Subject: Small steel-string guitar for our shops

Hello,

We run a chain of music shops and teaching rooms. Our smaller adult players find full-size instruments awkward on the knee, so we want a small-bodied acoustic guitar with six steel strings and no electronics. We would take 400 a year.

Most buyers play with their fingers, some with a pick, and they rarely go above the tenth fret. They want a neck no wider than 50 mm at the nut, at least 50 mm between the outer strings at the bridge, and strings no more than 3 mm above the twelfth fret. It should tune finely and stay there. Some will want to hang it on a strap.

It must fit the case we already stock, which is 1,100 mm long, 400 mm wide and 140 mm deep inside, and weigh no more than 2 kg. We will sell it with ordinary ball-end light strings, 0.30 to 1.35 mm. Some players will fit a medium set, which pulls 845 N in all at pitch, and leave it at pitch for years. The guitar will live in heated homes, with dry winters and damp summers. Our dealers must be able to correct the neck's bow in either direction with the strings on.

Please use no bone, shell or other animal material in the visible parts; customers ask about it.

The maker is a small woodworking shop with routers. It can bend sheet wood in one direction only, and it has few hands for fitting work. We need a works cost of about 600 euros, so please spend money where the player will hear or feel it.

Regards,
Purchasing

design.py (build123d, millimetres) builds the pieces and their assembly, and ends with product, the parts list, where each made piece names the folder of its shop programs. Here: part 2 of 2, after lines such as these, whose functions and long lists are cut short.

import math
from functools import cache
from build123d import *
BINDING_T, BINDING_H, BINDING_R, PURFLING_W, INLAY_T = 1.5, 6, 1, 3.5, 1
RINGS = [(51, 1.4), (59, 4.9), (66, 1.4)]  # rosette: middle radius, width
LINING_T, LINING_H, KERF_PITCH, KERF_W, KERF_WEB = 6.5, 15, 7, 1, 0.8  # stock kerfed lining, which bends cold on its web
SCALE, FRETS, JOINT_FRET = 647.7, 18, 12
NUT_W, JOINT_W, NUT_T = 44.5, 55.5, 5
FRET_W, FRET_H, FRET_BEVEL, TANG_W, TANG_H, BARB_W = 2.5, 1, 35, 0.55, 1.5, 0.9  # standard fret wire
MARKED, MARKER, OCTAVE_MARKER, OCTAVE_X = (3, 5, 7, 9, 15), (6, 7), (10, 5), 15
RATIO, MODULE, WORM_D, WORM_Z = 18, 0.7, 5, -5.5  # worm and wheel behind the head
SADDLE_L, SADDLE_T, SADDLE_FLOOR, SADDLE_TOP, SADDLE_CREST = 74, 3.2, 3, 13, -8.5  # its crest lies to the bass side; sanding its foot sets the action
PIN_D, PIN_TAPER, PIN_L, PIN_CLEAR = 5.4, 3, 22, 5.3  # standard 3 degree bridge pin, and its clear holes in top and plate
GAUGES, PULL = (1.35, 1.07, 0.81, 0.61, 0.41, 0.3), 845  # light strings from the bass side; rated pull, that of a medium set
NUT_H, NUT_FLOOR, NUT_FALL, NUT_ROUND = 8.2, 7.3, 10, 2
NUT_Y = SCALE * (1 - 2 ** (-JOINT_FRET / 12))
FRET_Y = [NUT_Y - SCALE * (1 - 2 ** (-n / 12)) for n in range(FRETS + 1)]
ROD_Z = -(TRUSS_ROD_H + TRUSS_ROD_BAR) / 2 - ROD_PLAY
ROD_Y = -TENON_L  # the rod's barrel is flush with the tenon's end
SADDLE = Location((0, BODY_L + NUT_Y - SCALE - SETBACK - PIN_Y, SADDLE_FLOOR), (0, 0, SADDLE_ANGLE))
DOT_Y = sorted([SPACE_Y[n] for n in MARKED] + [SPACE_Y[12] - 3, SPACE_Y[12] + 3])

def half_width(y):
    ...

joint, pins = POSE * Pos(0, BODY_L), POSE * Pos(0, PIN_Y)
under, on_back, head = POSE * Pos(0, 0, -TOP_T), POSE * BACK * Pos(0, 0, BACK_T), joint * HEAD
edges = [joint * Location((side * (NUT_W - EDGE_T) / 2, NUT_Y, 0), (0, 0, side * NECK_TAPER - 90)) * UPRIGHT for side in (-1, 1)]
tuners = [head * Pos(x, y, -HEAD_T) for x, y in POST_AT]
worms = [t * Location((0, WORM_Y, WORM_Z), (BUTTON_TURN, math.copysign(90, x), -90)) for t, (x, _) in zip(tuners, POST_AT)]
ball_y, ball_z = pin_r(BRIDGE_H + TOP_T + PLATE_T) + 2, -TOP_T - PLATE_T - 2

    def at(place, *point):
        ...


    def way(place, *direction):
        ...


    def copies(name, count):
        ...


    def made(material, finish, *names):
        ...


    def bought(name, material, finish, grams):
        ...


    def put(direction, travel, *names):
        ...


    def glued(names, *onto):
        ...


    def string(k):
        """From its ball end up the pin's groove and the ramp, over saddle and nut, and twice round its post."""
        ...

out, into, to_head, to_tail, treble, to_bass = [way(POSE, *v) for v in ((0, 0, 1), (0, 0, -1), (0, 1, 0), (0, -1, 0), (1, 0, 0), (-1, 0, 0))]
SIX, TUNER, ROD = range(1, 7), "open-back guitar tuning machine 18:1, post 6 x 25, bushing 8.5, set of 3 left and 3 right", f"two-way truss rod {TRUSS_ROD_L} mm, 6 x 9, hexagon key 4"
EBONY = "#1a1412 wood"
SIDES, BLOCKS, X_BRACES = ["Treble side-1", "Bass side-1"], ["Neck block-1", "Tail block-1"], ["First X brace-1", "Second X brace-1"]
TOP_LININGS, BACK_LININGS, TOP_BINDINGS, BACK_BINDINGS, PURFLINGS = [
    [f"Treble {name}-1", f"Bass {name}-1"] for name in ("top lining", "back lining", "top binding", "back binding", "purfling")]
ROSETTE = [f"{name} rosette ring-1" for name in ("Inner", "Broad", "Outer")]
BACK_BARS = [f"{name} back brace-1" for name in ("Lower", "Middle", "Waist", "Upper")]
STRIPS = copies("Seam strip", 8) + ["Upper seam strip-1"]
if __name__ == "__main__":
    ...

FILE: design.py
    SMALL_BRACES = ["Transverse bar-1", "Bridge plate-1", "Fingerboard graft-1", *copies("Tone bar", 2), *copies("Finger brace", 4), *copies("Soundhole brace", 2)]
    BOARD_BINDINGS = ["Bass board binding-1", "Treble board binding-1", "End binding-1"]
    MARKERS, DOTS = copies("Marker", len(MARKED)) + copies("Octave marker", 2), copies("Side dot", len(DOT_Y))
    FRET_COPIES = [f"Fret {n}-1" for n in range(1, FRETS + 1)]

    product = {
        "name": "Small-body steel-string acoustic guitar",
        "yearly": 400,
        "stands": False,
        "pieces": {
            **made("spruce", "spruce", "Top", "First X brace", "Second X brace", "Crossing cap", "Transverse bar", "Tone bar", "Finger brace", "Soundhole brace",
                   "Fingerboard graft", "Lower back brace", "Middle back brace", "Waist back brace", "Upper back brace", "Seam strip", "Upper seam strip"),
            **made("mahogany", "mahogany", "Back", "Treble side", "Bass side", "Neck block", "Tail block", "Neck"),
            **made("maple", "maple", "End graft", "Treble top binding", "Bass top binding", "Treble back binding", "Bass back binding", "Bridge plate", "Heel cap",
                   "Bass board binding", "Treble board binding", "End binding"),
            **made("walnut", "#6b625c wood", "Inner rosette ring", "Outer rosette ring"),
            **made("rosewood", EBONY, "Headplate", "Fingerboard", "Bridge"),
            **made("phenolic laminate", "#f2ece0 plastic", "Nut", "Saddle"),
            **made("acrylic", "#d8d2d0 plastic", "Marker", "Octave marker"),
            **made("acetate", "#3c140a plastic", "Pickguard"),
            **{name[:-2]: bought(f"kerfed guitar lining {LINING_T} x {LINING_H}", "mahogany", "mahogany", 29) for name in TOP_LININGS + BACK_LININGS},
            **{name[:-2]: bought(f"rope purfling strip {PURFLING_W} x {INLAY_T}", "walnut", EBONY, 1.5) for name in PURFLINGS},
            "Broad rosette ring": bought(f"rope rosette ring {2 * RINGS[1][0]} x {RINGS[1][1]} x {INLAY_T}", "walnut", EBONY, 1),
            **{f"Fret {n}": bought(f"fret wire 2.5 x 1.0, tang {TANG_W}, {BARB_W} over the barbs, radiused, cut to {2 * half_width(FRET_Y[n]) - 0.8:.1f}", "nickel silver", "nickel", 1.3) for n in range(1, FRETS + 1)},
            "Side dot": bought("side dot rod 2 mm", "ABS", "black plastic", 0.01),
            "Bridge pin": bought(f"slotted guitar bridge pin {PIN_D} mm, 3 degree taper", "ABS", "white plastic", 0.7),
            "End pin": bought("screw-on guitar end pin 13 x 9.5", "ABS", "white plastic", 0.7),
            "End pin screw": {"bought": "WOOD 3.5x25", "finish": "chrome"},
            # A ball is twisted into the end of its string, which pulls it up under the bridge plate; it has no join here
            "Ball end": bought("ball end of a light acoustic guitar string", "brass", "brass", 0.2),
            "Truss rod bar": bought(ROD, "steel", "steel", 50),
            "Truss rod screw": bought(ROD, "steel", "black steel", 49),
            "Tuner base": bought(TUNER, "steel", "chrome", 4),
            "Tuner post": bought(TUNER, "steel", "chrome", 6),
            "Tuner wheel": bought(TUNER, "brass", "brass", 3),
            "Tuner button": bought(TUNER, "steel", "chrome", 9),
            "Tuner bushing": bought("serrated press-in tuner bushing for hole 8.5, post 6", "brass", "chrome", 3),
            "Tuner screw": {"bought": "WOOD 2x10", "finish": "chrome"},
        },
        "bodies": {"guitar": ["Top-1"], "truss rod": ["Truss rod screw-1"],
                   **{f"post {k}": [f"Tuner post-{k}", f"Tuner wheel-{k}"] for k in SIX}, **{f"button {k}": [f"Tuner button-{k}"] for k in SIX}},
        "joins": [
            *glued(SIDES, *BLOCKS), *glued(["End graft-1"], "Tail block-1"),
            *[[a, b, "glue"] for row in (TOP_LININGS, BACK_LININGS, TOP_BINDINGS, BACK_BINDINGS) for a, b in zip(row, SIDES)],
            *glued(SIDES + TOP_LININGS + BLOCKS + TOP_BINDINGS + PURFLINGS + ROSETTE + X_BRACES + SMALL_BRACES, "Top-1"),
            *glued(SIDES + BACK_LININGS + BLOCKS + BACK_BINDINGS + BACK_BARS + STRIPS, "Back-1"),
            *glued(X_BRACES + ["Transverse bar-1"], *TOP_LININGS), *glued(BACK_BARS, *BACK_LININGS),
            *glued(X_BRACES, "Crossing cap-1"), [*X_BRACES, "glue"],
            *glued(["Neck block-1", "Heel cap-1", "Headplate-1", "Fingerboard-1", "Nut-1"], "Neck-1"),
            *glued(BOARD_BINDINGS + MARKERS, "Fingerboard-1"), *glued(DOTS, "Bass board binding-1"),
            *glued(["Fingerboard-1", "Bridge-1", "Pickguard-1"], "Top-1"),  # the pickguard by adhesive film
            ["Truss rod bar-1", "Neck-1", "glue"],  # only its end blocks are bedded, in silicone, against rattle
            *[[fret, "Fingerboard-1", how] for fret in FRET_COPIES for how in ("press", "glue")],
            *[[f"Bridge pin-{k}", "Bridge-1", "press"] for k in SIX], *[[f"Tuner bushing-{k}", "Neck-1", "press"] for k in SIX],
            ["Saddle-1", "Bridge-1", "press"],  # a push fit, without glue
        ],
        "joints": [
            *[{"name": f"button {k}", "type": "hinge", "on": "guitar", "moves": f"button {k}", "at": at(w, 0, 0, 0), "axis": way(t, 1, 0, 0),
               "holds_by": [f"Tuner button-{k}", f"Tuner base-{k}"]} for k, t, w in zip(SIX, tuners, worms)],
            *[{"name": f"post {k}", "type": "hinge", "on": "guitar", "moves": f"post {k}", "at": at(t, 0, 0, 0), "axis": way(t, 0, 0, 1),
               "holds_by": [f"Tuner wheel-{k}", f"Tuner button-{k}"]} for k, t in zip(SIX, tuners)],
            # It turns in a right and a left thread and bows the neck. The range is the free rod's; a quarter turn sets the relief
            {"name": "truss rod", "type": "hinge", "on": "guitar", "moves": "truss rod", "at": at(joint, 0, ROD_Y, ROD_Z), "axis": to_head, "range": [-720, 720],
             "holds_by": ["Truss rod screw-1", "Truss rod bar-1"]},
        ],
        "couples": [{"follows": f"post {k}", "drive": f"button {k}", "ratio": 1 / RATIO, "between": [f"Tuner wheel-{k}", f"Tuner button-{k}"]} for k in SIX],
        "cables": [string(k) for k in range(6)],  # the strings, under tension; they go on with their ball ends
        # Body and neck are sanded and sprayed once glued up, before the dovetail goes home; each piece lists its own coat
        "order": [
            # The rim is built in an outside mould, which holds the sides to the outline until both plates are on
            {"put": ["Treble side-1"]}, put(to_tail, 20, "Neck block-1"), put(to_head, 20, "Tail block-1"), put(into, 120, "Bass side-1"),
            put(to_tail, 10, "End graft-1"), put(out, 30, *TOP_LININGS),
            {"group": "top", "steps": [{"put": ["Top-1"]}, put(out, 10, *ROSETTE), *[put(into, 30, name) for name in X_BRACES + SMALL_BRACES + ["Crossing cap-1"]]]},
            put(out, 40, "@top"),  # then the router trims its overhang, and cuts the rebate and the purfling's ledge
            put(into, 50, *BACK_LININGS),
            {"group": "back", "steps": [{"put": ["Back-1"]}, *[put(way(on_back, 0, 0, 1), 20, *names) for names in (BACK_BARS, STRIPS[::2], STRIPS[1::2])]]},
            put(way(on_back, 0, 0, -1), 40, "@back"),  # trimmed and rebated likewise
            *[put(out, 20, name) for name in PURFLINGS + TOP_BINDINGS], *[put(into, 40, name) for name in BACK_BINDINGS],
            {"group": "neck", "steps": [
                {"put": ["Neck-1"]}, put(out, 20, "Truss rod bar-1", "Truss rod screw-1"), put(way(head, 0, 0, 1), 10, "Headplate-1"), put(into, 10, "Heel cap-1"),
                {"group": "board", "steps": [{"put": ["Fingerboard-1"]}, *[put(v, 10, name) for v, name in zip((to_bass, treble, to_tail), BOARD_BINDINGS)],
                                             put(way(edges[0], 0, 0, 1), 10, *DOTS), put(out, 10, *MARKERS), put(out, 10, *FRET_COPIES)]},
                put(out, 20, "@board")]},
            put(out, 100, "@neck"), put(out, 20, "Bridge-1", "Pickguard-1", "Nut-1"), put(out, 20, "Saddle-1"),
            put(to_tail, 10, "End pin-1"), put(to_tail, 30, "End pin screw-1"),
            put(way(head, 0, 0, 1), 20, *copies("Tuner bushing", 6)),
            *[put(way(head, 0, 0, -1), 40, *[f"Tuner {part}-{k}" for part in ("base", "post", "wheel", "button")]) for k in SIX],
            put(way(head, 0, 0, -1), 20, *copies("Tuner screw", 12)),
            {"put": copies("Ball end", 6), "path": [[v * ball_y for v in to_tail], [v * 30 for v in out]]}, put(out, 40, *copies("Bridge pin", 6)),
        ],
        "spec": {"size": [362, None, None], "grams": 1700,
                 "loads": [{"on": "Bridge-1", "newtons": PULL, "way": to_head, "at": at(pins * SADDLE, 0, 0, SADDLE_TOP - SADDLE_FLOOR)},
                           {"on": "Neck-1", "newtons": PULL, "way": to_tail, "at": at(joint, 0, NUT_Y + NUT_T, NUT_FLOOR)}]},

        "show": [{"move": {f"button {k}": -720 for k in (1, 2, 3)}, "seconds": 2}, {"move": {f"button {k}": 720 for k in (4, 5, 6)}, "seconds": 2},
                 {"move": {"truss rod": 90, **{f"button {k}": 0 for k in SIX}}, "seconds": 2}],
    }
